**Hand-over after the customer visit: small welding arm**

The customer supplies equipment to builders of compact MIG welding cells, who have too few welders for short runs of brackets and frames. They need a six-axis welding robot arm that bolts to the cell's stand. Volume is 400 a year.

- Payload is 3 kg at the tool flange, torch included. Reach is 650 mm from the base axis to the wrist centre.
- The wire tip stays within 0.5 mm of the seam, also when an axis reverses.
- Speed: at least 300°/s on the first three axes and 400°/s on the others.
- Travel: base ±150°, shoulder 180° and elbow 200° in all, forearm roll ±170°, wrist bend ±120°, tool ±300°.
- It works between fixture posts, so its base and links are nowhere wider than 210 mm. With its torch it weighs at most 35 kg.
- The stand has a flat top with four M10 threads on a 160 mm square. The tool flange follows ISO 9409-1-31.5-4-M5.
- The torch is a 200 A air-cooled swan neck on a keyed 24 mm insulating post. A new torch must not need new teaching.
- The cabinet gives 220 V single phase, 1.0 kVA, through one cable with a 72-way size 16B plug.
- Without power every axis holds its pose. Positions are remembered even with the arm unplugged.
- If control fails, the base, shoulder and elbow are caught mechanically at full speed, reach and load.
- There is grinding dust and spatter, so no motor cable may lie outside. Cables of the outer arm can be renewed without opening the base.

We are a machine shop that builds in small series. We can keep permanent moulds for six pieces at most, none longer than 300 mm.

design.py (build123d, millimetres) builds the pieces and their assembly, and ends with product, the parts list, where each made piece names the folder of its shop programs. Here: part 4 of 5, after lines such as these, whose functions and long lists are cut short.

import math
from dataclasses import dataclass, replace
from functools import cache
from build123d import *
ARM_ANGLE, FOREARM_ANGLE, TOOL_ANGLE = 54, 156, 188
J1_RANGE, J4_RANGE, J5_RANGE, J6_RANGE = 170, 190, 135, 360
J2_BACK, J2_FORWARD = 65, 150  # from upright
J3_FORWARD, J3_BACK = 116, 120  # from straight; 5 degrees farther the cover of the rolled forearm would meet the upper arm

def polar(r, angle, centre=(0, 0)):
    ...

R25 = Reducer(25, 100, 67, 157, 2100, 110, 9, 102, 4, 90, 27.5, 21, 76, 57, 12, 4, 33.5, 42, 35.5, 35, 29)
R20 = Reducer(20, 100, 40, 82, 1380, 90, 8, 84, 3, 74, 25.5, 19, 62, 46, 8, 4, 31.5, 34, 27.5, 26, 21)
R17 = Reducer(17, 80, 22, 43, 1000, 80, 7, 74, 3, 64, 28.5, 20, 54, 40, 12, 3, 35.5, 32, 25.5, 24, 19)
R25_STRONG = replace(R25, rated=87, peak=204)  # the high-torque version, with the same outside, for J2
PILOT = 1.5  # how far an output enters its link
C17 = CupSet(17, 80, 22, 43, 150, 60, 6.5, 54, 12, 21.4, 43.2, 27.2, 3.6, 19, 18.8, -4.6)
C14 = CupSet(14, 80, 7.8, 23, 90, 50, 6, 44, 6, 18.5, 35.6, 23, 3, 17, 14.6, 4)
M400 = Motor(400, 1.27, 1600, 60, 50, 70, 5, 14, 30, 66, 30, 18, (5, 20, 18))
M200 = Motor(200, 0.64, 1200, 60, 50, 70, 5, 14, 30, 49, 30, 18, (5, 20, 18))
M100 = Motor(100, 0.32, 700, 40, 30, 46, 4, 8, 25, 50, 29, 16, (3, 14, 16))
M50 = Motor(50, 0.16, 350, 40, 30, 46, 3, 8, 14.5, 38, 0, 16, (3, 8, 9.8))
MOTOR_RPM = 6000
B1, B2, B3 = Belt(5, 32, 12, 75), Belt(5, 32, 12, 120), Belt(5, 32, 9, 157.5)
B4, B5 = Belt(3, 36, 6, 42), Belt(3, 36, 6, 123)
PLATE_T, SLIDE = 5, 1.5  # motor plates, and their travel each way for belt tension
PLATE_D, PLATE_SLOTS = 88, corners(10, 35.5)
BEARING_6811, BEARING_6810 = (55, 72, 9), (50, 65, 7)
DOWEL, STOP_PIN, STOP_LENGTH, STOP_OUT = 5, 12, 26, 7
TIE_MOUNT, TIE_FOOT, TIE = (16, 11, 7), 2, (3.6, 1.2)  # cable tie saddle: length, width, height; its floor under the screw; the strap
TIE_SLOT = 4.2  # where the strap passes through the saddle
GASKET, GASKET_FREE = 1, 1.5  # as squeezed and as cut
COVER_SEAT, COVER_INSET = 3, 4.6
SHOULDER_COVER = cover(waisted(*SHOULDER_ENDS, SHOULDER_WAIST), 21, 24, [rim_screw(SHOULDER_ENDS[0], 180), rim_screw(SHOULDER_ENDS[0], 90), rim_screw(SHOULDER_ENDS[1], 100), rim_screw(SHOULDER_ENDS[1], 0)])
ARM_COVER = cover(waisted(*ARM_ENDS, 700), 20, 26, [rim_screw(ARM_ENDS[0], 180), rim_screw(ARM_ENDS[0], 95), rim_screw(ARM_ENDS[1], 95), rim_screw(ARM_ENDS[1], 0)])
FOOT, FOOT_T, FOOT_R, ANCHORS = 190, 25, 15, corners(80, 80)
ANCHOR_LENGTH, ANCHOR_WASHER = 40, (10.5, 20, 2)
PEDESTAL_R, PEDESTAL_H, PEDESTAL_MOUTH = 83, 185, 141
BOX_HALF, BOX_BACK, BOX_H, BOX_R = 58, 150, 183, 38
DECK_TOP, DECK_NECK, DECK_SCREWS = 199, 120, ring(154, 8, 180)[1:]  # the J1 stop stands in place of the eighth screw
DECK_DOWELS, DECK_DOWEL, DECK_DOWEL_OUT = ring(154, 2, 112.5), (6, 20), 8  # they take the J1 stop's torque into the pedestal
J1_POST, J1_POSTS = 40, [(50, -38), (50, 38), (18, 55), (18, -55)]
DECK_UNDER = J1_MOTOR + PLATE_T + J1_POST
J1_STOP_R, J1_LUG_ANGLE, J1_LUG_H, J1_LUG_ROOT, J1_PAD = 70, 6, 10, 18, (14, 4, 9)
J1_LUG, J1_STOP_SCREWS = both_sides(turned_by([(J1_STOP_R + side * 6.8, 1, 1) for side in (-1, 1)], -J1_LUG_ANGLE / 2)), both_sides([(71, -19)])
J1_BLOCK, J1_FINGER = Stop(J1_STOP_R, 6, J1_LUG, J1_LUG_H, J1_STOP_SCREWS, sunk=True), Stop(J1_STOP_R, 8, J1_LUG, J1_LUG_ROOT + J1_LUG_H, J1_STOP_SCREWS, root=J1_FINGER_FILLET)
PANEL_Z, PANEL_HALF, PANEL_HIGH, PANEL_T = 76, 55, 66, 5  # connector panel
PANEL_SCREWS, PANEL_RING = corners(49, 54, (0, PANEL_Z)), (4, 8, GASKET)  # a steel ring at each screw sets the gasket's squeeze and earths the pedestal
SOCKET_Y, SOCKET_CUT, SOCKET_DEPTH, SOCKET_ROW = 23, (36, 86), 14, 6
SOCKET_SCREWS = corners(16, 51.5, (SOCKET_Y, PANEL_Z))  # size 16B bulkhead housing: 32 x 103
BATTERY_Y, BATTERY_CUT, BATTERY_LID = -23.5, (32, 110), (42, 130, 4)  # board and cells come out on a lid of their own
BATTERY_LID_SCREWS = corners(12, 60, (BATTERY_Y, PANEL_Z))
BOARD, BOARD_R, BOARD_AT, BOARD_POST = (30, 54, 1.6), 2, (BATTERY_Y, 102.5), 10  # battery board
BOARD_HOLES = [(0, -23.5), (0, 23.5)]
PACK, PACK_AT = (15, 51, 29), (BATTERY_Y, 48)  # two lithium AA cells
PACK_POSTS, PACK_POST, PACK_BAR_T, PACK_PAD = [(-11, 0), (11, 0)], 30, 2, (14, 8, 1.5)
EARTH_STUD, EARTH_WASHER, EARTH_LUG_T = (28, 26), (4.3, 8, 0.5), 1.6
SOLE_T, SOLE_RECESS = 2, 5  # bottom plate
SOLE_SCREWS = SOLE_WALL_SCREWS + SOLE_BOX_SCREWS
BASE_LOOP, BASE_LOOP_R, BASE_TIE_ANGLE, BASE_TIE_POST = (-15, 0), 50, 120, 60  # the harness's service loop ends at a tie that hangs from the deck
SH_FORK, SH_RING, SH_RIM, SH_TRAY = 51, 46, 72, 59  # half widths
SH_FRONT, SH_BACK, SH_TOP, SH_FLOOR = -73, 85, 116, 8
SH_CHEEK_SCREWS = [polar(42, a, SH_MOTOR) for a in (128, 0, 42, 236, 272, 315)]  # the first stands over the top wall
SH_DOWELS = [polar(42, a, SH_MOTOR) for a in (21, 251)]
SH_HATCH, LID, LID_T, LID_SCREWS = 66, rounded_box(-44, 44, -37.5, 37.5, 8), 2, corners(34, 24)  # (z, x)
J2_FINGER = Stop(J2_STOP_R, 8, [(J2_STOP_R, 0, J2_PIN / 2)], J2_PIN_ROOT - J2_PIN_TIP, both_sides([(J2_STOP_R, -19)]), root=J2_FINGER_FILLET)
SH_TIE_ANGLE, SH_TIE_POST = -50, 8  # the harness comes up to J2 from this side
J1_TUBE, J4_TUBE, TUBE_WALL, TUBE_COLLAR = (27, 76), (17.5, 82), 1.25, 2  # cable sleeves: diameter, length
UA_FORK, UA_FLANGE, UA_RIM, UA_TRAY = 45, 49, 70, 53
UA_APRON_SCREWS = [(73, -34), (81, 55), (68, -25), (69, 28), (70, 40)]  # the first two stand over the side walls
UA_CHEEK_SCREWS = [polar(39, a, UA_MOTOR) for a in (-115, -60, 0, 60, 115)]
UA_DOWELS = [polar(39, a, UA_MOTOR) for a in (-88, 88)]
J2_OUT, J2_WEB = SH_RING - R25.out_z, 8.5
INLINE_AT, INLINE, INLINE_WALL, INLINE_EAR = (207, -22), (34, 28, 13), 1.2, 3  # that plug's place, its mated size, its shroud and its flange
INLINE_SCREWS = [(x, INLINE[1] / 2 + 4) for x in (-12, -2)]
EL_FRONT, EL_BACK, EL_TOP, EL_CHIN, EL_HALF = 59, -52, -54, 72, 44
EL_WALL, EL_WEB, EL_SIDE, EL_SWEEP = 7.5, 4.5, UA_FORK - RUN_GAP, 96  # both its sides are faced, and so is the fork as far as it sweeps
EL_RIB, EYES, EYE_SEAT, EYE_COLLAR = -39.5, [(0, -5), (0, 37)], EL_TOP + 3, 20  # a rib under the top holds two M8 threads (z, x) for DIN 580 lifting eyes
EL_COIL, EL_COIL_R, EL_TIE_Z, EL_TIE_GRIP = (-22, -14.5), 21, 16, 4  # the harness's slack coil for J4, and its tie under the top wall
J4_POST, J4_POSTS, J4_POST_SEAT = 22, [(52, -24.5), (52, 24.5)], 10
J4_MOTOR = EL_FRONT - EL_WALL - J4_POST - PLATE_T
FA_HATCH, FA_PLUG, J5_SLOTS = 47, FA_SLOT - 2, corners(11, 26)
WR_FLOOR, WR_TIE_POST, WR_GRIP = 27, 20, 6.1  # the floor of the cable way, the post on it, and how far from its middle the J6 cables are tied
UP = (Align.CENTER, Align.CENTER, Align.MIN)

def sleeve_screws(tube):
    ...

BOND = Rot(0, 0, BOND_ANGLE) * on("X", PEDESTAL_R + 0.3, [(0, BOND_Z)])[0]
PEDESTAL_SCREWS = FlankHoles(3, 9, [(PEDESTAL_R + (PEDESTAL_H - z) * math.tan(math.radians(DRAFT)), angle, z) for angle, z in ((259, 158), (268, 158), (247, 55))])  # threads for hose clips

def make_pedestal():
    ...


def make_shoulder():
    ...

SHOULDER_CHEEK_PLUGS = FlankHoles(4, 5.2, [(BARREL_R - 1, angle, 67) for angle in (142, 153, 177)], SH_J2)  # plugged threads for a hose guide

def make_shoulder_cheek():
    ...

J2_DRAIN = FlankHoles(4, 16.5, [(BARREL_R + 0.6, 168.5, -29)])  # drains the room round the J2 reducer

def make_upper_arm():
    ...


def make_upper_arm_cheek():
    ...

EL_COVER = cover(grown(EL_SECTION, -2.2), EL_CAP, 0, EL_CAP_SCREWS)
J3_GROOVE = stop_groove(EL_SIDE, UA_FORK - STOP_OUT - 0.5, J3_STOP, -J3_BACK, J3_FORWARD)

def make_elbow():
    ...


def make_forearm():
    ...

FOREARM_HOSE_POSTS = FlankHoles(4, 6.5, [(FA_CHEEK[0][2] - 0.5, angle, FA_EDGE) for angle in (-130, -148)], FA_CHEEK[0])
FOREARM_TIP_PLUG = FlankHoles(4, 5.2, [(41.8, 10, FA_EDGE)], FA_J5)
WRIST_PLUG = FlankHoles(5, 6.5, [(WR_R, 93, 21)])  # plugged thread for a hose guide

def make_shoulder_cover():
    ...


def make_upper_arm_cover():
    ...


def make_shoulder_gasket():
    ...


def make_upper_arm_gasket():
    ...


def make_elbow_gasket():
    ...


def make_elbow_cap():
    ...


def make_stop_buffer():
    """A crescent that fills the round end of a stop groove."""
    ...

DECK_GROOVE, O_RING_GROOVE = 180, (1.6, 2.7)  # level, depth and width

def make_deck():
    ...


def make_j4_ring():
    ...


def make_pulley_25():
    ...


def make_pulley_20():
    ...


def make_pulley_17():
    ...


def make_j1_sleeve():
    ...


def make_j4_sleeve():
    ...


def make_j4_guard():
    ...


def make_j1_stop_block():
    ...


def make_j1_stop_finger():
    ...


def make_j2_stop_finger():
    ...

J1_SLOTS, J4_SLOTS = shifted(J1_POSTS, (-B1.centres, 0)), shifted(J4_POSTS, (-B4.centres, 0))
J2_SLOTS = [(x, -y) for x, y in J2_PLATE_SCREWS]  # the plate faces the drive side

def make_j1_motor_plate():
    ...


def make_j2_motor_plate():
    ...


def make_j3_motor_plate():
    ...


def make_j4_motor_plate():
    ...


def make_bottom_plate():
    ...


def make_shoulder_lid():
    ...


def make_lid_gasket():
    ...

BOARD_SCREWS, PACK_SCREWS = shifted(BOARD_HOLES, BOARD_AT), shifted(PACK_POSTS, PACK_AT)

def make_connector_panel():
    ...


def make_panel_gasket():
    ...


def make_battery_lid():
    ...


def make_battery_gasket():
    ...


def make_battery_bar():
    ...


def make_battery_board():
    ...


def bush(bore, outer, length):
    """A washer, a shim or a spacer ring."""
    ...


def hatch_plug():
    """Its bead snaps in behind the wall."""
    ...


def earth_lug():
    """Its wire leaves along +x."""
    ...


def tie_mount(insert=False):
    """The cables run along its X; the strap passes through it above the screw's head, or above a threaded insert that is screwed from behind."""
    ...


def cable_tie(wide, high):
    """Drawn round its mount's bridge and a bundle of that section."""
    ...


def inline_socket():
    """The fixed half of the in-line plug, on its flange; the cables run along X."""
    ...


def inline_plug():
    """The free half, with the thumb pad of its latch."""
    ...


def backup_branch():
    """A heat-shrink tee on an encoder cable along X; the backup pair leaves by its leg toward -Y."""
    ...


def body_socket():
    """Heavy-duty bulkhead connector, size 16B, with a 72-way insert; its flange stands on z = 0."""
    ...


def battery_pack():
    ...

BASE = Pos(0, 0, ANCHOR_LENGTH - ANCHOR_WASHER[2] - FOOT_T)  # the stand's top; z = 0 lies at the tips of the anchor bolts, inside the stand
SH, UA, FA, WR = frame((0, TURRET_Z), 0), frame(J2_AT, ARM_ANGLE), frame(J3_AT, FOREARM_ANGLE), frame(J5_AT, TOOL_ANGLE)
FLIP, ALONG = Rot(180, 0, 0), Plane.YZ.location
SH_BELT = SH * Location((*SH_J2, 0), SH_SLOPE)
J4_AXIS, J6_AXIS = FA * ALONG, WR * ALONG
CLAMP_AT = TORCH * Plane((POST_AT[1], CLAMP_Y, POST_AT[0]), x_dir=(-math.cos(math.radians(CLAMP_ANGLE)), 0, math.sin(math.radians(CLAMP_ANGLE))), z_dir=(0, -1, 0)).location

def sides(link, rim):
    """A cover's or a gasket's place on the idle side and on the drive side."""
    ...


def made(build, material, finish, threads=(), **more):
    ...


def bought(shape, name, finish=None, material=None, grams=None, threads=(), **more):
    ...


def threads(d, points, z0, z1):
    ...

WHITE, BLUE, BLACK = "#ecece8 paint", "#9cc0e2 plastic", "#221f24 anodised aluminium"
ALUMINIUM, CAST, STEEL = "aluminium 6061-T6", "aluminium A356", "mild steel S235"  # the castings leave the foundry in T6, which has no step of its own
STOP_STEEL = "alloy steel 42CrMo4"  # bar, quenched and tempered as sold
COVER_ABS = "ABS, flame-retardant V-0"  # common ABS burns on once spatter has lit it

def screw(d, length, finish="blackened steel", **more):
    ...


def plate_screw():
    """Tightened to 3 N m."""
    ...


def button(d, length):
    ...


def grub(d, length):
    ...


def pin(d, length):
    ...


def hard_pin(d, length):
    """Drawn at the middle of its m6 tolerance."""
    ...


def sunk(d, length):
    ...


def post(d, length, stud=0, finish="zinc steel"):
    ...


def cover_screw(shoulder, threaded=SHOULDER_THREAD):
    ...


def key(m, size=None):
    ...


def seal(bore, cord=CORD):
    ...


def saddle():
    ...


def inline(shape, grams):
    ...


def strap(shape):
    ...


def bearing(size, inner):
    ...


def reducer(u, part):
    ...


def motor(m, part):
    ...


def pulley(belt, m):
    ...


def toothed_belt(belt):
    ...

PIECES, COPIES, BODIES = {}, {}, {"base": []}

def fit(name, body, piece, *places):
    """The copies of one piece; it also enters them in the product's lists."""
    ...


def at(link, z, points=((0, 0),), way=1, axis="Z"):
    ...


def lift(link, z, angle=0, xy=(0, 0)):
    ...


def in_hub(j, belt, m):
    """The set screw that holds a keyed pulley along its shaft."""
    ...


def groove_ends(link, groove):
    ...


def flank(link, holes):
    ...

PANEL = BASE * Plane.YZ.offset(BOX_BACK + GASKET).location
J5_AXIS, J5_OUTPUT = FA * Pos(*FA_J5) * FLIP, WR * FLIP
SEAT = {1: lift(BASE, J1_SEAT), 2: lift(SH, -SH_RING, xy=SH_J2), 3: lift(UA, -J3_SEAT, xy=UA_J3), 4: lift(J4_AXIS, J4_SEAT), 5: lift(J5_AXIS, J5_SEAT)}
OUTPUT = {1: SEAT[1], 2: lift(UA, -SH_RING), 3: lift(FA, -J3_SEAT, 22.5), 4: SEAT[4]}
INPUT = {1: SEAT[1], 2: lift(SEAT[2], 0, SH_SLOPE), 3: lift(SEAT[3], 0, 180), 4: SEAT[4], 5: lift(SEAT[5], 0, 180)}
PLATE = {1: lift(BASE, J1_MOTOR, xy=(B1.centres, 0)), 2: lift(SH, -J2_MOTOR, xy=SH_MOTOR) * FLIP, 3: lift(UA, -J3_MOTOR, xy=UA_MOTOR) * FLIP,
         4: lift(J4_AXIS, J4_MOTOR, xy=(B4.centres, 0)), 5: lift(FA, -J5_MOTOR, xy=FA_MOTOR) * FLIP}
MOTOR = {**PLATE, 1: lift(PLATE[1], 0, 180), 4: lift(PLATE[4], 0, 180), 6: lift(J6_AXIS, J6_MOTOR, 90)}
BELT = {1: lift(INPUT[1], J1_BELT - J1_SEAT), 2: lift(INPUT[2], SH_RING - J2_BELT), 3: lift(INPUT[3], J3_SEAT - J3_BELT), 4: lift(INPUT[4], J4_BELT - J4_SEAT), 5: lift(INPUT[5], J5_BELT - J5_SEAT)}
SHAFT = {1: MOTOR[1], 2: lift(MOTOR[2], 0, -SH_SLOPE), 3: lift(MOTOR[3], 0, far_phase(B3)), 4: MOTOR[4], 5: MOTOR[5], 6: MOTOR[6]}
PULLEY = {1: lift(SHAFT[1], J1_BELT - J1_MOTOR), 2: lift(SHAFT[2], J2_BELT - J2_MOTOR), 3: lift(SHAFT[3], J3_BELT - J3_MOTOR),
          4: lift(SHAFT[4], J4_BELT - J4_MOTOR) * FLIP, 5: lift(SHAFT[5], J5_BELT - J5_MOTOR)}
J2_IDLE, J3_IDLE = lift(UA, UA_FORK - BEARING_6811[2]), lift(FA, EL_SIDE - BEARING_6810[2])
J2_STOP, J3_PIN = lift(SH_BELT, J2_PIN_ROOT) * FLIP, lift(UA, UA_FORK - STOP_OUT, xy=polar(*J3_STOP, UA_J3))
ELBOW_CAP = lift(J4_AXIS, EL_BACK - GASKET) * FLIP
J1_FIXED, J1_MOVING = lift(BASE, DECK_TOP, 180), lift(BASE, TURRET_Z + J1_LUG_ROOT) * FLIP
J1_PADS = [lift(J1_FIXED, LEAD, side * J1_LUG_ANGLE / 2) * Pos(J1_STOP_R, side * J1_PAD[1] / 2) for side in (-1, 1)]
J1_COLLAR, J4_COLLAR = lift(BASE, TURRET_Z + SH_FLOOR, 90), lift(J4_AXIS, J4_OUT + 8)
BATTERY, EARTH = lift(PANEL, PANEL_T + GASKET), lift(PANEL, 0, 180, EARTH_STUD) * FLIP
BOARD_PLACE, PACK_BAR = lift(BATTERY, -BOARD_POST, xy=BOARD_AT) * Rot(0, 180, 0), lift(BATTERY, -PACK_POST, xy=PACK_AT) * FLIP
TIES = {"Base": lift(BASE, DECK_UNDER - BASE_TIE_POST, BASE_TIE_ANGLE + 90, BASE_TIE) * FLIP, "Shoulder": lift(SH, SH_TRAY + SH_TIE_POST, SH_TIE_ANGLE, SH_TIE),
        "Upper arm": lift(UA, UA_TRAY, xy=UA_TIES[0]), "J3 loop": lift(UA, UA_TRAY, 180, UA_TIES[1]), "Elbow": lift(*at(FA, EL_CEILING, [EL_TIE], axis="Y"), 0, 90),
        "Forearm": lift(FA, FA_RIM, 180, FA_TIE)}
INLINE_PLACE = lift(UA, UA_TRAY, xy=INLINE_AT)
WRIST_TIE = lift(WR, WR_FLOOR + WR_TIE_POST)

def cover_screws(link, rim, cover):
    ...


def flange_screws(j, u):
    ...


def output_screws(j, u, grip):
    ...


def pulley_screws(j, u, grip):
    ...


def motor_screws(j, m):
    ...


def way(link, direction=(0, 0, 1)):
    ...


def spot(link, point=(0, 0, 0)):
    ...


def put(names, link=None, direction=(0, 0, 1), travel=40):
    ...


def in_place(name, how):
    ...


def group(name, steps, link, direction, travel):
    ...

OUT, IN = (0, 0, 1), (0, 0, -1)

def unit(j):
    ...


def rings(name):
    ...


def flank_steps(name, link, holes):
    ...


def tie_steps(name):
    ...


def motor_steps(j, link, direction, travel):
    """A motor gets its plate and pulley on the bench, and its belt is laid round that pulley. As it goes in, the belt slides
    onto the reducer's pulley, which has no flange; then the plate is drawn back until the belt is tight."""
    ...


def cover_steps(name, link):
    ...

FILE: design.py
def order():
    # Screws that join metal go in with medium thread locker; those of the ABS covers go in dry, on their nylon patches.
    # Both cup sets are packed with grease before their wave generators go in. The cables are threaded with their crimped contacts loose,
    # link by link ahead of each cheek, and the contacts are then clicked into the plug housings; threading is no step here
    # The base tie is closed from below. The service loop is drawn out through the panel's window while the socket is wired, and is laid back before the bottom plate goes on.
    return [
        put("Pedestal"), put("Bonding screw", BOND, OUT, 10), *flank_steps("Pedestal screw", BASE, PEDESTAL_SCREWS), put("Deck dowel", BASE),
        *group("J1 deck", [put("Deck"), in_place("Deck O-ring", "opened"),  # stretched open over the pilot
                           put(unit(1), BASE, OUT, 70), put("J1 flange screw", BASE), put("J1 pulley", BASE, IN), put("J1 pulley screw", BASE, IN),
                           put("J1 motor post, Base tie post", BASE, IN), *tie_steps("Base")[:2],
                           put("J1 fixed stop", BASE), put("J1 fixed stop screw", BASE), put("J1 buffer", BASE)], BASE, OUT, 80),
        put("Deck screw", BASE), *motor_steps(1, BASE, IN, 180),
        *group("turret", [put("Shoulder"), put("J1 moving stop", BASE, IN), put("J1 stop screw", BASE, IN)], BASE, OUT, 30),
        put("J1 output screw", BASE, OUT, 140), put("J1 cable sleeve", BASE, OUT, 200), put("J1 sleeve screw", BASE, OUT, 130),
        put("Lid gasket", BASE, OUT, 20), put("Shoulder lid", BASE, OUT, 20), put("Lid screw", BASE, OUT, 12),
        put(unit(2), SH, OUT, 140), put("J2 flange screw", SH, OUT, 25), put("J2 pulley", SH, IN), put("J2 pulley screw", SH, IN), *motor_steps(2, SH, IN, 140),
        put("Upper arm", UA, OUT, 130), put("J2 output screw", UA, OUT, 80), put(rings("J2 idle bearing"), UA), put("Shoulder dowel", SH), *flank_steps("J2 drain screw", UA, J2_DRAIN),
        *group("shoulder cheek", [put("Shoulder cheek"), *flank_steps("Shoulder cheek plug", SH, SHOULDER_CHEEK_PLUGS)], SH, OUT, 40), put("Shoulder cheek screw", SH),
        put("J2 stop pin", SH), put("J2 stop screw", SH),
        put(unit(3), UA, OUT, 60), put("J3 flange screw", UA, OUT, 25), put("J3 pulley", UA, IN), put("J3 pulley screw", UA, IN), *motor_steps(3, UA, IN, 130),
        put("Elbow", FA, OUT, 100), put("J3 output screw", FA, OUT, 80), put(rings("J3 idle bearing"), FA), put("J3 buffer", FA), put("Upper arm dowel", UA),
        *group("upper arm cheek", [put("Upper arm cheek"), put("J3 stop pin", UA, IN)], UA, OUT, 40), put("Upper arm cheek screw, Apron screw", UA),
        *group("J4 drive", [put("J4 ring"), put(unit(4), J4_AXIS, OUT, 70), put("J4 pulley", J4_AXIS, IN), put("J4 pulley screw", J4_AXIS, IN)], J4_AXIS, OUT, 60), put("J4 flange screw", J4_AXIS),
        put("J4 motor post", J4_AXIS, IN, 120), put("J4 post screw", J4_AXIS, OUT, 20), *motor_steps(4, J4_AXIS, IN, 120),
        put("Forearm", J4_AXIS), put("J4 output screw", J4_AXIS, OUT, 110), put("J4 cable sleeve", J4_AXIS, OUT, 180), put("J4 sleeve screw", J4_AXIS, OUT, 110), put("Hatch plug", J4_AXIS, OUT, 15),
        put("J4 cable guard", J4_AXIS, IN, 100), put("Elbow tie mount", J4_AXIS, IN, 50), put("Elbow tie screw, Eye plug", FA, (0, -1, 0), 25),
        *group("wrist", [put("Wrist"), put(rings("J5 idle bearing"), WR), put(rings("J5 drive bearing"), WR, IN), *flank_steps("Wrist plug", WR, WRIST_PLUG)], FA, OUT, 80),
        put("J5 friction shim", J5_AXIS), put("J5 flexspline", J5_AXIS), put("J5 clamp ring", J5_AXIS), put("J5 flexspline screw", J5_AXIS), put("J5 input shim", J5_AXIS),
        put("J5 O-ring-1", J5_AXIS), put("J5 circular spline", J5_AXIS), put("J5 O-ring-2", J5_AXIS),
        *group("J5 input", [put("J5 bearing cap"), put("J5 grease plug", J5_AXIS), put(rings("J5 outer bearing"), J5_AXIS, IN), put("J5 pulley shaft", J5_AXIS), put("J5 spacer ring", J5_AXIS, IN),
                            {**put("J5 hub key"), "path": [way(J5_AXIS, (5, 0, 0)), way(J5_AXIS, (0, 0, -25))]}, put("J5 wave generator", J5_AXIS, IN), put("J5 circlip", J5_AXIS, IN),
                            put(rings("J5 inner bearing"), J5_AXIS, IN)], J5_AXIS, OUT, 40),
        put("J5 spline screw", J5_AXIS), *motor_steps(5, FA, IN, 130), put("Forearm dowel", FA), put("J5 stop pin", FA, OUT, 100), put("J5 buffer", FA, OUT, 90),
        *group("forearm cheek", [put("Forearm cheek"), put("J5 idle shim", FA, IN), *flank_steps("Forearm hose post", FA, FOREARM_HOSE_POSTS),
                                 *flank_steps("Forearm tip plug", FA, FOREARM_TIP_PLUG)], FA, OUT, 40), put("Forearm cheek screw", FA),
        *group("J6 drive", [
            put("J6 housing"), put(rings("J6 bearing"), J6_AXIS), put("J6 outer shim, J6 inner shim", J6_AXIS), put("J6 front ring", J6_AXIS), put("J6 ring screw", J6_AXIS),
            put("J6 lip seal", J6_AXIS), put("Tool flange", J6_AXIS),
            put("J6 grease plug", J6_AXIS), put("J6 friction shim-2", J6_AXIS, IN), put("J6 spacer-1", J6_AXIS, IN), put("J6 friction shim-1", J6_AXIS, IN), put("J6 flexspline", J6_AXIS, IN),
            put("J6 spacer-2", J6_AXIS, IN), put("J6 flexspline screw", J6_AXIS, IN), put("J6 circular spline", J6_AXIS, IN), put("J6 motor ring", J6_AXIS, IN), put("J6 spline screw", J6_AXIS, IN),
            *group("J6 motor", [put("J6 motor stator, J6 motor rotor, J6 motor encoder"), put("J6 motor key", SHAFT[6], (1, 0, 0), 10), put("J6 motor collar", J6_AXIS), in_place("J6 O-ring", "opened"),
                                put("J6 wave generator", J6_AXIS), put("J6 hub washer", J6_AXIS), put("J6 hub screw", J6_AXIS)], J6_AXIS, IN, 40),
            put("J6 motor screw", J6_AXIS, IN, 12)], J6_AXIS, OUT, 100),
        put("J6 housing screw", J6_AXIS),
        put("Shoulder tie post", SH, OUT, 20), *tie_steps("Shoulder"), *tie_steps("Upper arm"), put("Harness socket, Harness plug", UA), put("Harness socket screw", UA),
        *tie_steps("J3 loop"), in_place("Elbow cable tie", "tied"), *tie_steps("Forearm"),
        put("Wrist tie post", WR), put("Wrist tie washer", WR), put("Wrist tie screw", WR), in_place("Wrist cable tie", "tied"),
        in_place("Base cable tie", "tied"), in_place("Backup branch", "threaded"), put("Panel gasket", PANEL), put("Panel ring", PANEL),
        *group("panel", [put("Connector panel"), put("Body socket", PANEL), put("Socket screw", PANEL), put("Earth washer", EARTH), put("Earth lug", EARTH), put("Earth screw", EARTH)], PANEL, OUT, 100),
        put("Panel screw", PANEL), put("Bottom plate", BASE, IN), put("Bottom screw", BASE, IN), put("Battery gasket", PANEL),
        *group("battery", [put("Battery lid"), put("Board post, Battery post", PANEL, IN), put("Post screw", PANEL), put("Battery board", PANEL, IN), put("Battery pack", PANEL, IN),
                           *group("battery bar", [put("Battery bar"), put("Battery pad", PANEL)], PANEL, IN, 20), put("Board screw, Battery bar screw", PANEL, IN)], PANEL, OUT, 70),
        put("Battery lid screw", PANEL),
        put("Elbow gasket", ELBOW_CAP), put("Elbow cap", ELBOW_CAP), put("Elbow cap screw", ELBOW_CAP), *cover_steps("Shoulder", SH), *cover_steps("Upper arm", UA), *cover_steps("Forearm", FA),
        put("Tool dowel", J6_AXIS), put("Tool adapter", J6_AXIS), put("Adapter screw", J6_AXIS), put("Clamp dowel", CLAMP_AT, IN),
        *group("clamp", [put("Torch clamp"), put("Clocking dowel", CLAMP_AT, (0, 1, 0), 30)], CLAMP_AT, IN, 40), put("Clamp screw", CLAMP_AT, IN),
        put("Torch post, Torch body, Torch stem, Torch nut, Torch neck", CLAMP_AT, IN), put("Pinch screw, Locking screw", CLAMP_AT, (0, -1, 0)),
        *({"put": [f"Anchor {name}-{k + 1}"], "path": [[0, 0, 45], [0, y, 0]]} for k, (_, y) in enumerate(ANCHORS) for name in ("washer", "bolt")),
    ]


# ================================================================ axes and drives
ELBOW_BEND, WRIST_BEND = FOREARM_ANGLE - ARM_ANGLE, TOOL_ANGLE - FOREARM_ANGLE
# J4 and J6 turn more than once round and have no hard stop; the controller also keeps the torch off the arm's own links.
# J6 has no brake: without power its gear holds 1 N m of offset load (the torch has 0.6); a tool with more sinks slowly against the shorted motor.
AXES = {
    1: ("base", "shoulder", SEAT[1], (-J1_RANGE, J1_RANGE), M400, R25),
    2: ("shoulder", "upper arm", UA, (90 - J2_BACK - ARM_ANGLE, 90 + J2_FORWARD - ARM_ANGLE), M400, R25_STRONG),
    3: ("upper arm", "elbow", FA, (-J3_BACK - ELBOW_BEND, J3_FORWARD - ELBOW_BEND), M200, R20),
    4: ("elbow", "forearm", SEAT[4], (-J4_RANGE, J4_RANGE), M100, R17),
    5: ("forearm", "wrist", WR, (-J5_RANGE - WRIST_BEND, J5_RANGE - WRIST_BEND), M100, C17),
    6: ("wrist", "tool", J6_AXIS, (-J6_RANGE, J6_RANGE), M50, C14),
}
INPUT_RPM = {25: 5600, 20: 6500, 17: 7300, 14: 8500}
EFFICIENCY, OVERLOAD = 0.7, 3


def joints():
    for j, (before, after, link, span, _, _) in AXES.items():
        hinge = {"type": "hinge", "on": before, "axis": way(link)}
        yield {"name": f"J{j}", **hinge, "moves": after, "at": spot(link), "range": list(span)}
        yield {"name": f"J{j} motor", **hinge, "moves": f"J{j} motor", "at": spot(MOTOR[j])}
        if j < 6:
            yield {"name": f"J{j} input", **hinge, "moves": f"J{j} input", "at": spot(SEAT[j])}


def couples():
    for j, (*_, gear) in AXES.items():
        pair = [f"J{j} reducer input-1", f"J{j} reducer output-1"] if j < 5 else [f"J{j} wave generator-1", f"J{j} flexspline-1"]
        yield {"follows": f"J{j} input" if j < 6 else "J6 motor", "drive": f"J{j}", "ratio": -gear.ratio, "between": pair, "unit": True}
        if j < 6:
            yield {"follows": f"J{j} motor", "drive": f"J{j} input", "between": [f"J{j} motor pulley-1", "J5 pulley shaft-1" if j == 5 else f"J{j} pulley-1"], "belt": f"J{j} belt-1"}


def drives():
    """Each rating is the lower of what the motor gives through its reducer and what that reducer bears."""
    for j, (*_, m, gear) in AXES.items():
        geared = m.torque * gear.ratio * EFFICIENCY
        yield {"joint": f"J{j}", "by": [f"J{j} motor stator-1", f"J{j} motor rotor-1"], "rated": round(min(gear.rated, geared), 1), "peak": round(min(gear.peak, OVERLOAD * geared), 1),
               "speed": round(6 * min(MOTOR_RPM, INPUT_RPM[gear.size]) / gear.ratio), "brake": bool(m.brake)}


def joins():
    pressed = [("Deck dowel", "Pedestal"), ("Shoulder dowel", "Shoulder"), ("Upper arm dowel", "Upper arm"), ("Forearm dowel", "Forearm"), ("Tool dowel", "Tool flange"), ("Clamp dowel", "Tool adapter"), ("Clocking dowel", "Torch clamp"),
               ("J6 lip seal", "J6 front ring"), ("J6 motor collar", "J6 motor stator"), ("J4 cable guard", "J4 cable sleeve"),
               ("J3 stop pin", "Upper arm cheek"),
               ("J2 idle bearing outer ring", "Upper arm"), ("J3 idle bearing outer ring", "Elbow"), ("J5 idle bearing outer ring", "Wrist"),
               ("J5 drive bearing outer ring", "Wrist"), ("J5 drive bearing inner ring", "Forearm"),
               ("J5 outer bearing outer ring", "J5 bearing cap"), ("J5 outer bearing inner ring", "J5 pulley shaft"), ("J5 inner bearing inner ring", "J5 pulley shaft")]
    # The idle inner rings are set in medium-strength retaining compound, which a puller breaks.
    glued = [("J2 idle bearing inner ring", "Shoulder cheek"), ("J3 idle bearing inner ring", "Upper arm cheek"), ("J5 idle bearing inner ring", "Forearm cheek"),
             ("J1 buffer", "J1 fixed stop"), ("J3 buffer", "Elbow"), ("Battery pad", "Battery bar")]
    tied = [*((f"{name} cable tie", f"{name} tie mount") for name in TIES), ("Wrist cable tie", "Wrist tie post")]
    kinds = {"press": pressed, "glue": glued, "tie": tied, "snap": [("Hatch plug", "Forearm")], "clamp": [("Torch post", "Torch clamp")]}
    return [[copy, f"{other}-1", kind] for kind, pairs in kinds.items() for name, other in pairs for copy in COPIES[name]]


# ================================================================ harness
# A cable is a bunch of loose, fine-stranded ETFE cores, greased in a braided sleeve, so that they slide on each other as it twists and bends.
# A power cable has four cores of 0.75 mm2 (J1, J2) or 0.25 mm2 (J3 to J6), and a brake pair; an encoder cable has a screened data pair, a supply pair and a backup pair.
POWER_D, SIGNAL_D, BACKUP_D, BRANCH = {1: 5, 2: 5, 3: 4, 4: 4, 5: 4, 6: 4}, 3.5, 1.8, 10
STEP = (POWER_D[3] + SIGNAL_D) / 4 + 0.1  # half the spacing in the bundle
# Where each motor's power and encoder cable lie in the bundle, across and up, in steps; thick and thin ones alternate.
LANE = {1: ((-3.3, 3.2), (3.3, 3.1)), 2: ((1.1, 3.2), (-1.1, 3.1)), 3: ((3, 1), (3, -1)), 4: ((-3, -1), (-3, 1)), 5: ((1, -1), (1, 1)), 6: ((-1, 1), (-1, -1))}
X, Y, Z = Vector(1, 0, 0), Vector(0, 1, 0), Vector(0, 0, 1)
ON_MOUNT, SOCKET_BACK, FAN_Y = TIE_MOUNT[2] + 2 * STEP + 0.1, BOX_BACK + GASKET + PANEL_T - SOCKET_DEPTH, SOCKET_Y + 7


def coil(body, link, centre, r, angles, levels, on_edge=False):
    """Stations about 45 degrees apart on a helix round the link's Z; the bundle lies flat, or stands on its edge."""
    sweep, rise = angles[1] - angles[0], levels[1] - levels[0]
    count = round(abs(sweep) / 45)
    for k in range(count + 1):
        angle = angles[0] + sweep * k / count
        ahead = angle + math.copysign(90, sweep)
        yield body, link, (*polar(r, angle, centre), levels[0] + rise * k / count), (*polar(r * math.radians(abs(sweep)), ahead), rise), -Z if on_edge else (*polar(1, ahead + 90), 0)


# The bundle's way to each motor's link: body, frame, middle, heading and the direction in which it is wide. It is tied on both sides of every joint, and is laid untwisted
# with the joint in the middle of its range. From tie to tie it lies loose, and takes about 350 degrees a metre at the ends of that range.
TRUNK = {
    # The service loop lies round the pedestal's floor, and lets the panel come 150 out without a pull.
    1: [("base", BASE, (78, 43.5, 70), (-5, 0, -1), -Z), ("base", BASE, (30, 47, 46), (-10, 1, -6), -Z), *coil("base", BASE, BASE_LOOP, BASE_LOOP_R, (100, 235), (28, 28), True),
        *coil("base", BASE, BASE_LOOP, BASE_LOOP_R, (290, 380), (40, 84), True), ("base", BASE, (2, 47, 102), (-9, 3, 2), (1, 2, -2)),
        ("base", TIES["Base"], (0, 0, ON_MOUNT), X, Y)],
    2: [("base", BASE, (-64, 13, 95), (-1, -2, -2), -X), ("base", BASE, (-55, -9, 69), (2, -1, -2), -X), ("base", BASE, (-26, -7, 56), (3, 1, 0), (1, 0, -1)), ("base", BASE, (1, -1, 87), Z, (1, -1, 0)),
        ("base", BASE, (0, 0, 126), Z, -Y), ("shoulder", SH, (0, 8, 0), Y, Z),
        ("shoulder", SH, (-21, 33, 2), (-4, 1, 0), Z), ("shoulder", SH, (-46, 63, 8), (0, 2, 1), Z), ("shoulder", SH, (-40, 82, 49), Z, -Y),
        ("shoulder", TIES["Shoulder"], (TIE_MOUNT[0] / 2, 0, ON_MOUNT), -X, -Y), ("shoulder", TIES["Shoulder"], (0, 0, ON_MOUNT), -X, -Y)],
    3: [("shoulder", TIES["Shoulder"], (-10, 0, ON_MOUNT), -X, -Y), ("shoulder", TIES["Shoulder"], (-34, 0, -13), -Z, -Y), ("upper arm", UA, (-1, 0, 37), -Z, (-2, 1, 0)),
        ("upper arm", UA, (-2, 0, 19), -Z, (-1, 1, 0)), ("upper arm", UA, (26, 1, -7), X, Y), ("upper arm", UA, (63, 0, -5), X, Y),
        ("upper arm", UA, (86, 0, 18), Z, Y), ("upper arm", UA, (86, 0, 46), Z, Y), ("upper arm", UA, (110, -9, 71), (3, -1, 0), Y),
        ("upper arm", TIES["Upper arm"], (0, 0, ON_MOUNT), X, Y)],
    # The cables of J4 to J6 start again at the in-line plug, so that the wrist's harness is renewed alone. They cross J3 in a hairpin under the cover.
    4: [("upper arm", INLINE_PLACE, (INLINE[0] / 2, STEP, INLINE_EAR + INLINE[2] / 2), X, Y), ("upper arm", UA, (248, 1, 63), Y, -X), ("upper arm", TIES["J3 loop"], (0, STEP, ON_MOUNT), X, Y),
        ("upper arm", UA, (164, 30, 63), -X, (1, -3, 0)), ("upper arm", UA, (140, 11, 71), (-1, -5, 2), X), ("upper arm", UA, (165, -17, 81), X, Y),
        ("upper arm", UA, (247, -8, 81), X, (0, 2, -1)), ("upper arm", UA, (270, -3, 58), (0, 1, -4), (-3, 2, -2)), ("elbow", FA, (1, 12, 41), -Z, (2, 3, 0)),
        ("elbow", FA, (*polar(EL_COIL_R, 0, EL_COIL), EL_TIE_Z - STEP), -Y, -Z), ("elbow", TIES["Elbow"], (0, STEP, ON_MOUNT), -X, Y)],
    # Those of J5 and J6 lie in a coil in the elbow, run through J4, and turn back in another hairpin.
    5: [*coil("elbow", FA, EL_COIL, EL_COIL_R, (-135, -585), (13, -5), True), ("elbow", FA, (-21, 7, -6), X, -Z), ("elbow", FA, (24, 0, 0), X, -Z),
        ("forearm", FA, (99, 0, -1), X, -Z), ("forearm", FA, (121, 0, 21), Z, X), ("forearm", FA, (119, 0, 43), Z, X), ("forearm", FA, (140, 11, 66), (2, 1, 0), -Z),
        *coil("forearm", FA, (212, 0), 25, (90, -45), (66, 64), True), ("forearm", TIES["Forearm"], (0, 0, ON_MOUNT), X, -Z)],
}
INLINE_IN = ("upper arm", INLINE_PLACE, (-INLINE[0] / 2, STEP, INLINE_EAR + INLINE[2] / 2), X, Y)
# From that tie the motor's own pair goes on to its plugs, which so take no pull; the last direction is that of the power cable from the other.
# The J6 pair first runs back under the forearm's hairpin and lies in a slack coil round J5, and is then tied to the wrist.
TAIL = {
    1: [("base", BASE, (-59, 13, 72), (0, -1, -1), X), ("base", BASE, (-38, 0, 40), (3, 0, -1), (-1, 3, 2)), ("base", BASE, (10, -2, 29), X, Y)],
    2: [("shoulder", SH, (-77, 139, 86), (1, 1, 0), Y), ("shoulder", SH, (-44, 136, 84), (1, -1, 0), X), ("shoulder", SH, (5, 89, 78), (2, -2, -1), Y)],
    3: [("upper arm", UA, (181, 0, 65), Y, (1, 0, 1)), ("upper arm", UA, (165, 15, 63), -X, Y)],
    4: [("elbow", FA, (-45, -19, 18), (-1, 2, 0), X)],
    5: [],
    6: [*coil("forearm", FA, (152, -8), 20, (-90, -270), (62, 55), True), ("forearm", FA, (180, 12, 56), X, -Z), ("forearm", FA, (227, -9, 57), (1, -1, 0), -Z),
        ("forearm", FA, (270, -27, 57), X, -Z), ("forearm", FA, (300, 3, 56), (1, 3, 0), -Z), ("forearm", FA, (273, 22, 66), (-7, -6, 1), (0, 1, -1)), ("wrist", WRIST_TIE, (-WR_GRIP, 0, -3), -Z, Y)],
}


def through(body, link, point, heading):
    return [body, spot(link, point), way(link, Vector(heading).normalized())]


def beside(station, across, up=0):
    body, link, middle, heading, wide = station
    normal = Vector(heading).cross(Vector(wide)).normalized()
    return through(body, link, Vector(middle) + normal.cross(Vector(heading)).normalized() * across + normal * up, heading)


def contacts(j, k):
    """Each cable has its own row of the body socket, in the order of the lanes."""
    row = sorted(lane for pair in LANE.values() for lane in pair).index(LANE[j][k])
    return Vector(SOCKET_BACK, FAN_Y - STEP * LANE[j][k][1], PANEL_Z + SOCKET_ROW * (len(LANE) - 0.5 - row))


def branch(j):
    return contacts(j, 1) - X * (BRANCH / 2 + 4)


def motor_cables(j, k):
    """From the body socket to the power (k = 0) or encoder (k = 1) plug of motor j; for J4 to J6 in two lengths."""
    body, rear = AXES[j][0], Vector(AXES[j][4].socket(k))
    plug = through(body, MOTOR[j], rear, Z) if j in (2, 3, 5) else through(body, MOTOR[j], rear + (5.5, 0, 6.5 if j == 6 else 4.5), -X)
    lane = [STEP * n for n in LANE[j][k]]
    start = [through("base", BASE, contacts(j, k) - X * back, -X) for back in (0, BRANCH + 4)]
    inner, outer = ([beside(station, *lane) for joint in joints if joint <= j for station in TRUNK[joint]] for joints in ((1, 2, 3), (4, 5)))
    tail = [*(beside(station, (1 - 2 * k) * ((POWER_D[j] + SIGNAL_D) / 4 + 0.1)) for station in TAIL[j]), plug]
    return [[*start, *inner, beside(INLINE_IN, *lane)], [*outer, *tail]] if outer else [[*start, *inner, *tail]]


def backup_pair(j):
    """From the battery board to the tee on an encoder cable, where it becomes that cable's backup pair; it hangs in a loop, so that the lid can be drawn out."""
    tee = branch(j)
    place = sorted(branch(n).Z for n in AXES).index(tee.Z) - 2.5
    r, middle, low, back = 14 - 2 * place, -10, 36, 116
    board = BOX_BACK + 2 * GASKET + PANEL_T - BOARD_POST - BOARD[2]
    points = [((board, middle - r, BOARD_AT[1] + 12), -X), ((back, middle - r, BOARD_AT[1] - 14), -Z), ((back, middle - r, low), -Z), ((back, middle, low - r), Y),
              ((back + 4, middle + r, low), (1, 0, 4)), ((tee.X, tee.Y - BRANCH / 2, tee.Z), Y), (tee, Y)]
    return [through("base", BASE, *point) for point in points]


def cables():
    harness = [{"d": (POWER_D[j], SIGNAL_D)[k], "finish": ("orange rubber", "green rubber")[k], "through": points} for j in AXES for k in (0, 1) for points in motor_cables(j, k)]
    panel = lambda d, finish, *points: {"d": d, "finish": finish, "through": [through("base", PANEL, *p) for p in points]}
    (bx, by), back, lid = BOARD_AT, PANEL_T - SOCKET_DEPTH, PANEL_T + GASKET
    return harness + [
        *({"d": BACKUP_D, "finish": "grey rubber", "through": backup_pair(j)} for j in AXES),
        *(panel(1.4, finish, ((PACK_AT[0] + side, PACK_AT[1] + PACK[1] / 2, lid - 23), Y), ((bx + 6 + side / 2, by - 15, lid - BOARD_POST - BOARD[2]), Z)) for finish, side in (("red rubber", 2), ("black rubber", -2))),
        panel(2.5, "yellow rubber", ((10, 41, back), -Z), ((1, 39, -23), (-1, -1, -1)), ((-6, 20, -19), (1, -1, 2)), ((EARTH_STUD[0] - 13, EARTH_STUD[1], -2.6), X))]


if __name__ == "__main__":
    assembly = Compound(children=[
        *fit("Pedestal", "base", made(make_pedestal, CAST, WHITE), BASE),  # Pedestal
        *fit("Anchor washer", "base", bought(bush(*ANCHOR_WASHER), "ISO7089 M10", "blackened steel"), *at(BASE, FOOT_T, ANCHORS)),  # Anchor washer
        *fit("Anchor bolt", "base", screw(10, ANCHOR_LENGTH, hosted=True), *at(BASE, FOOT_T + ANCHOR_WASHER[2], ANCHORS)),  # Anchor bolt
        *fit("Bonding screw", "base", screw(4, 8), BASE * BOND),  # Bonding screw
        *fit("Pedestal screw", "base", button(3, 5), *flank(BASE, PEDESTAL_SCREWS)),  # Pedestal screw
        *fit("Bottom plate", "base", made(make_bottom_plate, "aluminium 5052-H32", "aluminium"), lift(BASE, SOLE_RECESS - SOLE_T)),  # Bottom plate
        *fit("Bottom screw", "base", button(4, 8), *at(BASE, SOLE_RECESS - SOLE_T, SOLE_SCREWS, -1)),  # Bottom screw
        *fit("Panel gasket", "base", made(make_panel_gasket, "foam", "dark grey foam"), lift(PANEL, -GASKET)),  # Panel gasket
        *fit("Panel ring", "base", bought(bush(*PANEL_RING), "shim ring DIN 988 4 x 8 x 1", "zinc steel", "steel", 0.3), *at(PANEL, -GASKET, PANEL_SCREWS)),  # Panel ring
        *fit("Connector panel", "base", made(make_connector_panel, STEEL, WHITE), PANEL),  # Connector panel
        *fit("Panel screw", "base", button(4, 16), *at(PANEL, PANEL_T, PANEL_SCREWS)),  # Panel screw
        *fit("Body socket", "base", bought(body_socket(), "heavy-duty connector size 16B, bulkhead housing with flange gasket and keyed 72-way insert, 250 V 10 A", "grey paint", "aluminium", 210), lift(PANEL, PANEL_T, xy=(SOCKET_Y, PANEL_Z))),  # Body socket
        *fit("Socket screw", "base", screw(4, 8), *at(PANEL, PANEL_T + 4, SOCKET_SCREWS)),  # Socket screw
        *fit("Earth washer", "base", bought(bush(*EARTH_WASHER), "serrated lock washer DIN 6798 A M4", "zinc steel", "spring steel", 0.1), EARTH),  # Earth washer
        *fit("Earth lug", "base", bought(earth_lug(), "bare ring terminal 2.5 mm2, M4", "tin", "copper, tinned", 1.2), lift(EARTH, EARTH_WASHER[2])),  # Earth lug
        *fit("Earth screw", "base", button(4, 6), lift(EARTH, EARTH_WASHER[2] + EARTH_LUG_T)),  # Earth screw
        *fit("Backup branch", "base", bought(backup_branch(), "heat-shrink tee, adhesive-lined, for a 3.5 mm cable with a 1.8 mm branch", "black plastic", "polyolefin", 0.2), *(BASE * Pos(branch(j)) for j in AXES)),  # Backup branch
        *fit("Battery gasket", "base", made(make_battery_gasket, "foam", "dark grey foam"), lift(PANEL, PANEL_T)),  # Battery gasket
        *fit("Battery lid", "base", made(make_battery_lid, "aluminium 5052-H32", WHITE), BATTERY),  # Battery lid
        *fit("Battery lid screw", "base", cover_screw(GASKET + BATTERY_LID[2], 4), *at(BATTERY, BATTERY_LID[2], BATTERY_LID_SCREWS)),  # Battery lid screw
        *fit("Board post", "base", post(3, BOARD_POST), *at(BATTERY, 0, BOARD_SCREWS, -1)),  # Board post
        *fit("Battery post", "base", post(3, PACK_POST), *at(BATTERY, 0, PACK_SCREWS, -1)),  # Battery post
        *fit("Post screw", "base", button(3, 8), *at(BATTERY, BATTERY_LID[2], BOARD_SCREWS + PACK_SCREWS)),  # Post screw
        *fit("Battery board", "base", made(make_battery_board, "FR4", "green plastic"), BOARD_PLACE),  # Battery board
        *fit("Board screw", "base", button(3, 6), *at(BOARD_PLACE, BOARD[2], BOARD_HOLES)),  # Board screw
        *fit("Battery pack", "base", bought(battery_pack(), "encoder backup battery, two ER14505 primary cells 3.6 V 5.2 Ah, with diodes, PTC fuse, lead and plug", "blue plastic", "PVC", 42), *at(BATTERY, 0, [PACK_AT], -1)),  # Battery pack
        *fit("Battery bar", "base", made(make_battery_bar, "aluminium 5052-H32", "aluminium"), PACK_BAR),  # Battery bar
        *fit("Battery bar screw", "base", button(3, 8), *at(PACK_BAR, PACK_BAR_T, PACK_POSTS)),  # Battery bar screw
        *fit("Battery pad", "base", bought(Box(*PACK_PAD, align=UP), "self-adhesive foam pad 14 x 8 x 1.5", "dark grey foam", "foam", 0.1), lift(PACK_BAR, -PACK_PAD[2])),  # Battery pad
        *fit("Base tie post", "base", post(3, BASE_TIE_POST, 6), TIES["Base"] * FLIP),  # Base tie post
        *fit("Base tie mount", "base", saddle(), TIES["Base"]),  # Base tie mount
        *fit("Base tie screw", "base", button(3, 6), lift(TIES["Base"], TIE_FOOT)),  # Base tie screw
        *fit("Base cable tie", "base", strap(cable_tie(17.8, 13)), TIES["Base"]),  # Base cable tie
        *fit("Deck", "base", made(make_deck, ALUMINIUM, WHITE), BASE),  # Deck
        *fit("Deck O-ring", "base", seal(137.5, 2), lift(BASE, DECK_GROOVE + O_RING_GROOVE[1] / 2)),  # Deck O-ring
        *fit("Deck screw", "base", screw(5, 16, "zinc steel"), *at(BASE, DECK_TOP - 5.5, DECK_SCREWS)),  # Deck screw
        *fit("Deck dowel", "base", pin(*DECK_DOWEL), *at(BASE, PEDESTAL_H + DECK_DOWEL_OUT - DECK_DOWEL[1], DECK_DOWELS)),  # Deck dowel
        *fit("J1 fixed stop", "base", made(make_j1_stop_block, STOP_STEEL, "zinc steel"), J1_FIXED),  # J1 fixed stop

        *fit("J1 fixed stop screw", "base", button(5, 10), *at(J1_FIXED, -J1_BLOCK.foot_t / 2, J1_STOP_SCREWS)),  # J1 fixed stop screw
        *fit("J1 buffer", "base", bought(Box(*J1_PAD, align=UP), "urethane bumper pad 14 x 9 x 4, 95 Shore A", "black rubber", "TPU", 0.6), *J1_PADS),  # J1 buffer
        *fit("J1 reducer housing", "base", reducer(R25, "housing"), SEAT[1]),  # J1 reducer housing
        *fit("J1 reducer output", "shoulder", reducer(R25, "output"), OUTPUT[1]),  # J1 reducer output
        *fit("J1 reducer input", "J1 input", reducer(R25, "input"), INPUT[1]),  # J1 reducer input
        *fit("J1 flange screw", "base", screw(4, 16), *flange_screws(1, R25)),  # J1 flange screw
        *fit("J1 output screw", "shoulder", screw(4, 12), *output_screws(1, R25, SH_FLOOR - PILOT)),  # J1 output screw
        *fit("J1 pulley", "J1 input", made(make_pulley_25, ALUMINIUM, "aluminium"), lift(INPUT[1], -R25.in_z)),  # J1 pulley
        *fit("J1 pulley screw", "J1 input", screw(3, 10), *pulley_screws(1, R25, 6)),  # J1 pulley screw
        *fit("J1 motor post", "base", post(4, J1_POST, 6), *at(BASE, DECK_UNDER - J1_POST, J1_POSTS)),  # J1 motor post
        *fit("J1 motor stator", "base", motor(M400, "stator"), MOTOR[1]),  # J1 motor stator
        *fit("J1 motor brake", "base", motor(M400, "brake"), MOTOR[1]),  # J1 motor brake
        *fit("J1 motor encoder", "base", motor(M400, "encoder"), MOTOR[1]),  # J1 motor encoder
        *fit("J1 motor rotor", "J1 motor", motor(M400, "rotor"), SHAFT[1]),  # J1 motor rotor
        *fit("J1 motor screw", "base", screw(5, 12), *motor_screws(1, M400)),  # J1 motor screw
        *fit("J1 motor plate", "base", made(make_j1_motor_plate, STEEL, "zinc steel"), PLATE[1]),  # J1 motor plate
        *fit("J1 plate screw", "base", plate_screw(), *at(PLATE[1], 0, J1_SLOTS, -1)),  # J1 plate screw
        *fit("J1 motor key", "J1 motor", key(M400), SHAFT[1]),  # J1 motor key
        *fit("J1 motor pulley", "J1 motor", pulley(B1, M400), PULLEY[1]),  # J1 motor pulley
        *fit("J1 set screw", "J1 motor", grub(4, 8), *in_hub(1, B1, M400)),  # J1 set screw
        *fit("J1 belt", "base", toothed_belt(B1), BELT[1]),  # J1 belt
        *fit("Shoulder", "shoulder", made(make_shoulder, CAST, WHITE), SH),  # Shoulder
        *fit("J1 moving stop", "shoulder", made(make_j1_stop_finger, STOP_STEEL, "zinc steel"), J1_MOVING),  # J1 moving stop
        *fit("J1 stop screw", "shoulder", screw(5, 16), *at(J1_MOVING, 0, J1_STOP_SCREWS)),  # J1 stop screw
        *fit("J1 cable sleeve", "shoulder", made(make_j1_sleeve, "acetal (POM)", "white plastic"), J1_COLLAR),  # J1 cable sleeve
        *fit("J1 sleeve screw", "shoulder", button(3, 6), *at(J1_COLLAR, TUBE_COLLAR, sleeve_screws(J1_TUBE))),  # J1 sleeve screw
        *fit("Lid gasket", "shoulder", made(make_lid_gasket, "foam", "dark grey foam"), *at(SH, SH_TOP, axis="Y")),  # Lid gasket
        *fit("Shoulder lid", "shoulder", made(make_shoulder_lid, "aluminium 5052-H32", WHITE), *at(SH, SH_TOP + GASKET, axis="Y")),  # Shoulder lid
        *fit("Lid screw", "shoulder", cover_screw(GASKET + LID_T), *at(SH, SH_TOP + GASKET + LID_T, LID_SCREWS, axis="Y")),  # Lid screw
        *fit("J2 reducer housing", "shoulder", reducer(R25_STRONG, "housing"), SEAT[2]),  # J2 reducer housing
        *fit("J2 reducer output", "upper arm", reducer(R25_STRONG, "output"), OUTPUT[2]),  # J2 reducer output
        *fit("J2 reducer input", "J2 input", reducer(R25_STRONG, "input"), INPUT[2]),  # J2 reducer input
        *fit("J2 flange screw", "shoulder", screw(4, 16), *flange_screws(2, R25)),  # J2 flange screw
        *fit("J2 output screw", "upper arm", screw(4, 14), *output_screws(2, R25, J2_WEB)),  # J2 output screw
        *fit("J2 pulley", "J2 input", made(make_pulley_25, ALUMINIUM, "aluminium"), lift(INPUT[2], -R25.in_z)),  # J2 pulley
        *fit("J2 pulley screw", "J2 input", screw(3, 10), *pulley_screws(2, R25, 6)),  # J2 pulley screw
        *fit("J2 motor stator", "shoulder", motor(M400, "stator"), MOTOR[2]),  # J2 motor stator
        *fit("J2 motor brake", "shoulder", motor(M400, "brake"), MOTOR[2]),  # J2 motor brake
        *fit("J2 motor encoder", "shoulder", motor(M400, "encoder"), MOTOR[2]),  # J2 motor encoder
        *fit("J2 motor rotor", "J2 motor", motor(M400, "rotor"), SHAFT[2]),  # J2 motor rotor
        *fit("J2 motor screw", "shoulder", screw(5, 12), *motor_screws(2, M400)),  # J2 motor screw
        *fit("J2 motor plate", "shoulder", made(make_j2_motor_plate, STEEL, "zinc steel"), PLATE[2]),  # J2 motor plate
        *fit("J2 plate screw", "shoulder", plate_screw(), *at(PLATE[2], PLATE_T, J2_SLOTS)),  # J2 plate screw
        *fit("J2 motor key", "J2 motor", key(M400), SHAFT[2]),  # J2 motor key
        *fit("J2 motor pulley", "J2 motor", pulley(B2, M400), PULLEY[2]),  # J2 motor pulley
        *fit("J2 set screw", "J2 motor", grub(4, 8), *in_hub(2, B2, M400)),  # J2 set screw
        *fit("J2 belt", "shoulder", toothed_belt(B2), BELT[2]),  # J2 belt
        *fit("J2 idle bearing outer ring", "upper arm", bearing(BEARING_6811, False), J2_IDLE),  # J2 idle bearing outer ring
        *fit("J2 idle bearing inner ring", "shoulder", bearing(BEARING_6811, True), J2_IDLE),  # J2 idle bearing inner ring
        *fit("Shoulder cheek", "shoulder", made(make_shoulder_cheek, CAST, WHITE), SH),  # Shoulder cheek
        *fit("Shoulder dowel", "shoulder", pin(DOWEL, 16), *at(SH, SH_FORK - 8, SH_DOWELS)),  # Shoulder dowel
        *fit("Shoulder cheek screw", "shoulder", screw(5, 16), *at(SH, SH_TRAY - 1, SH_CHEEK_SCREWS)),  # Shoulder cheek screw
        *fit("J2 stop pin", "shoulder", made(make_j2_stop_finger, STOP_STEEL, "zinc steel"), J2_STOP),  # J2 stop pin
        *fit("J2 stop screw", "shoulder", screw(5, 16), *at(J2_STOP, -J2_FINGER.foot_t, J2_FINGER.screws, -1)),  # J2 stop screw
        *fit("Shoulder cheek plug", "shoulder", grub(4, 4), *flank(SH, SHOULDER_CHEEK_PLUGS)),  # Shoulder cheek plug
        *fit("Shoulder tie post", "shoulder", post(3, SH_TIE_POST, 6), TIES["Shoulder"] * FLIP),  # Shoulder tie post
        *fit("Shoulder tie mount", "shoulder", saddle(), TIES["Shoulder"]),  # Shoulder tie mount
        *fit("Shoulder tie screw", "shoulder", button(3, 6), lift(TIES["Shoulder"], TIE_FOOT)),  # Shoulder tie screw
        *fit("Shoulder cable tie", "shoulder", strap(cable_tie(16, 13)), TIES["Shoulder"]),  # Shoulder cable tie
        *fit("Shoulder gasket", "shoulder", made(make_shoulder_gasket, "foam", "dark grey foam"), *sides(SH_BELT, SH_RIM)),  # Shoulder gasket
        *fit("Shoulder cover", "shoulder", made(make_shoulder_cover, COVER_ABS, BLUE), *sides(SH_BELT, SH_RIM + GASKET)),  # Shoulder cover
        *fit("Shoulder cover screw", "shoulder", cover_screw(GASKET + COVER_SEAT), *cover_screws(SH_BELT, SH_RIM, SHOULDER_COVER)),  # Shoulder cover screw
        *fit("Upper arm", "upper arm", made(make_upper_arm, CAST, WHITE), UA),  # Upper arm
        *fit("J2 drain screw", "upper arm", button(4, 8), *flank(UA, J2_DRAIN)),  # J2 drain screw
        *fit("J3 reducer housing", "upper arm", reducer(R20, "housing"), SEAT[3]),  # J3 reducer housing
        *fit("J3 reducer output", "elbow", reducer(R20, "output"), OUTPUT[3]),  # J3 reducer output
        *fit("J3 reducer input", "J3 input", reducer(R20, "input"), INPUT[3]),  # J3 reducer input
        *fit("J3 flange screw", "upper arm", screw(3, 16), *flange_screws(3, R20)),  # J3 flange screw
        *fit("J3 output screw", "elbow", screw(4, 10), *output_screws(3, R20, EL_WEB)),  # J3 output screw
        *fit("J3 pulley", "J3 input", made(make_pulley_20, ALUMINIUM, "aluminium"), lift(INPUT[3], -R20.in_z)),  # J3 pulley
        *fit("J3 pulley screw", "J3 input", screw(3, 6), *pulley_screws(3, R20, 3)),  # J3 pulley screw
        *fit("J3 motor stator", "upper arm", motor(M200, "stator"), MOTOR[3]),  # J3 motor stator
        *fit("J3 motor brake", "upper arm", motor(M200, "brake"), MOTOR[3]),  # J3 motor brake
        *fit("J3 motor encoder", "upper arm", motor(M200, "encoder"), MOTOR[3]),  # J3 motor encoder
        *fit("J3 motor rotor", "J3 motor", motor(M200, "rotor"), SHAFT[3]),  # J3 motor rotor
        *fit("J3 motor screw", "upper arm", screw(5, 12), *motor_screws(3, M200)),  # J3 motor screw
        *fit("J3 motor plate", "upper arm", made(make_j3_motor_plate, STEEL, "zinc steel"), PLATE[3]),  # J3 motor plate
        *fit("J3 plate screw", "upper arm", plate_screw(), *at(PLATE[3], PLATE_T, PLATE_SLOTS)),  # J3 plate screw
        *fit("J3 motor key", "J3 motor", key(M200), SHAFT[3]),  # J3 motor key
        *fit("J3 motor pulley", "J3 motor", pulley(B3, M200), PULLEY[3]),  # J3 motor pulley
        *fit("J3 set screw", "J3 motor", grub(4, 8), *in_hub(3, B3, M200)),  # J3 set screw
        *fit("J3 belt", "upper arm", toothed_belt(B3), BELT[3]),  # J3 belt
        *fit("J3 idle bearing outer ring", "elbow", bearing(BEARING_6810, False), J3_IDLE),  # J3 idle bearing outer ring
        *fit("J3 idle bearing inner ring", "upper arm", bearing(BEARING_6810, True), J3_IDLE),  # J3 idle bearing inner ring
        *fit("Upper arm cheek", "upper arm", made(make_upper_arm_cheek, CAST, WHITE), UA),  # Upper arm cheek
        *fit("Upper arm dowel", "upper arm", pin(DOWEL, 14), *at(UA, UA_FORK - 6, UA_DOWELS)),  # Upper arm dowel
        *fit("Upper arm cheek screw", "upper arm", screw(4, 12), *at(UA, UA_TRAY - 2, UA_CHEEK_SCREWS)),  # Upper arm cheek screw
        *fit("Apron screw", "upper arm", sunk(4, 10), *at(UA, UA_FLANGE, UA_APRON_SCREWS)),  # Apron screw
        *fit("J3 stop pin", "upper arm", hard_pin(STOP_PIN, STOP_LENGTH), J3_PIN),  # J3 stop pin
        *fit("J3 buffer", "elbow", made(make_stop_buffer, "TPU", "black rubber"), *groove_ends(FA, J3_GROOVE)),  # J3 buffer
        *fit("Upper arm tie mount", "upper arm", saddle(), TIES["Upper arm"]),  # Upper arm tie mount
        *fit("Upper arm tie screw", "upper arm", button(3, 6), lift(TIES["Upper arm"], TIE_FOOT)),  # Upper arm tie screw
        *fit("Upper arm cable tie", "upper arm", strap(cable_tie(16, 8.1)), TIES["Upper arm"]),  # Upper arm cable tie
        *fit("Harness socket", "upper arm", inline(inline_socket(), 9), INLINE_PLACE),  # Harness socket
        *fit("Harness plug", "upper arm", inline(inline_plug(), 7), INLINE_PLACE),  # Harness plug
        *fit("Harness socket screw", "upper arm", button(3, 8), *at(INLINE_PLACE, INLINE_EAR, INLINE_SCREWS)),  # Harness socket screw
        *fit("J3 loop tie mount", "upper arm", saddle(), TIES["J3 loop"]),  # J3 loop tie mount
        *fit("J3 loop tie screw", "upper arm", button(3, 6), lift(TIES["J3 loop"], TIE_FOOT)),  # J3 loop tie screw
        *fit("J3 loop cable tie", "upper arm", strap(cable_tie(12, 8.1)), TIES["J3 loop"]),  # J3 loop cable tie
        *fit("Upper arm gasket", "upper arm", made(make_upper_arm_gasket, "foam", "dark grey foam"), *sides(UA, UA_RIM)),  # Upper arm gasket
        *fit("Upper arm cover", "upper arm", made(make_upper_arm_cover, COVER_ABS, BLUE), *sides(UA, UA_RIM + GASKET)),  # Upper arm cover
        *fit("Upper arm cover screw", "upper arm", cover_screw(GASKET + COVER_SEAT), *cover_screws(UA, UA_RIM, ARM_COVER)),  # Upper arm cover screw
        *fit("Elbow", "elbow", made(make_elbow, CAST, WHITE), FA),  # Elbow
        *fit("J4 ring", "elbow", made(make_j4_ring, ALUMINIUM, BLACK), J4_AXIS),  # J4 ring
        *fit("J4 reducer housing", "elbow", reducer(R17, "housing"), SEAT[4]),  # J4 reducer housing
        *fit("J4 reducer output", "forearm", reducer(R17, "output"), OUTPUT[4]),  # J4 reducer output
        *fit("J4 reducer input", "J4 input", reducer(R17, "input"), INPUT[4]),  # J4 reducer input
        *fit("J4 flange screw", "elbow", screw(3, 30), *flange_screws(4, R17)),  # J4 flange screw
        *fit("J4 output screw", "forearm", screw(3, 12), *output_screws(4, R17, 8)),  # J4 output screw
        *fit("J4 pulley", "J4 input", made(make_pulley_17, ALUMINIUM, "aluminium"), lift(INPUT[4], -R17.in_z - 1)),  # J4 pulley
        *fit("J4 pulley screw", "J4 input", screw(3, 12), *pulley_screws(4, R17, 9)),  # J4 pulley screw
        *fit("J4 motor post", "elbow", post(4, J4_POST), *at(J4_AXIS, J4_MOTOR + PLATE_T, J4_POSTS)),  # J4 motor post
        *fit("J4 post screw", "elbow", sunk(4, 16), *at(J4_AXIS, EL_FRONT, J4_POSTS)),  # J4 post screw
        *fit("J4 motor stator", "elbow", motor(M100, "stator"), MOTOR[4]),  # J4 motor stator
        *fit("J4 motor brake", "elbow", motor(M100, "brake"), MOTOR[4]),  # J4 motor brake
        *fit("J4 motor encoder", "elbow", motor(M100, "encoder"), MOTOR[4]),  # J4 motor encoder
        *fit("J4 motor rotor", "J4 motor", motor(M100, "rotor"), SHAFT[4]),  # J4 motor rotor
        *fit("J4 motor screw", "elbow", screw(4, 10), *motor_screws(4, M100)),  # J4 motor screw
        *fit("J4 motor plate", "elbow", made(make_j4_motor_plate, STEEL, "zinc steel"), PLATE[4]),  # J4 motor plate
        *fit("J4 plate screw", "elbow", plate_screw(), *at(PLATE[4], 0, J4_SLOTS, -1)),  # J4 plate screw
        *fit("J4 motor key", "J4 motor", key(M100), SHAFT[4]),  # J4 motor key
        *fit("J4 motor pulley", "J4 motor", pulley(B4, M100), PULLEY[4]),  # J4 motor pulley
        *fit("J4 set screw", "J4 motor", grub(3, 5), *in_hub(4, B4, M100)),  # J4 set screw
        *fit("J4 belt", "elbow", toothed_belt(B4), BELT[4]),  # J4 belt
        *fit("Eye plug", "elbow", grub(8, 8), *at(FA, EYE_SEAT, EYES, -1, "Y")),  # Eye plug
        *fit("Elbow tie mount", "elbow", bought(tie_mount(True), "cable tie mount 16 x 11 x 7 with an M3 brass insert, nylon", "white plastic", "PA6", 1.5, threads(3, [(0, 0)], 0, TIE_SLOT)), TIES["Elbow"]),  # Elbow tie mount
        *fit("Elbow tie screw", "elbow", button(3, 8), lift(TIES["Elbow"], -EL_TIE_GRIP) * FLIP),  # Elbow tie screw
        *fit("Elbow cable tie", "elbow", strap(cable_tie(12, 8.1)), TIES["Elbow"]),  # Elbow cable tie
        *fit("Elbow gasket", "elbow", made(make_elbow_gasket, "foam", "dark grey foam"), lift(ELBOW_CAP, -GASKET)),  # Elbow gasket
        *fit("Elbow cap", "elbow", made(make_elbow_cap, COVER_ABS, "#ecece8 plastic"), ELBOW_CAP),  # Elbow cap
        *fit("Elbow cap screw", "elbow", cover_screw(GASKET + COVER_SEAT), *at(ELBOW_CAP, COVER_SEAT, EL_COVER.points)),  # Elbow cap screw
        *fit("Forearm", "forearm", made(make_forearm, CAST, WHITE), FA),  # Forearm
        *fit("J4 cable sleeve", "forearm", made(make_j4_sleeve, "acetal (POM)", "white plastic"), J4_COLLAR),  # J4 cable sleeve
        *fit("J4 sleeve screw", "forearm", button(3, 6), *at(J4_COLLAR, TUBE_COLLAR, sleeve_screws(J4_TUBE))),  # J4 sleeve screw
        *fit("J4 cable guard", "forearm", made(make_j4_guard, "acetal (POM)", "white plastic"), lift(J4_COLLAR, -J4_TUBE[1])),  # J4 cable guard
        *fit("Hatch plug", "forearm", bought(hatch_plug(), f"blanking grommet for a {FA_HATCH} hole, white", "#ecece8 rubber", "rubber EPDM", 5), lift(J4_AXIS, FA_PLUG)),  # Hatch plug
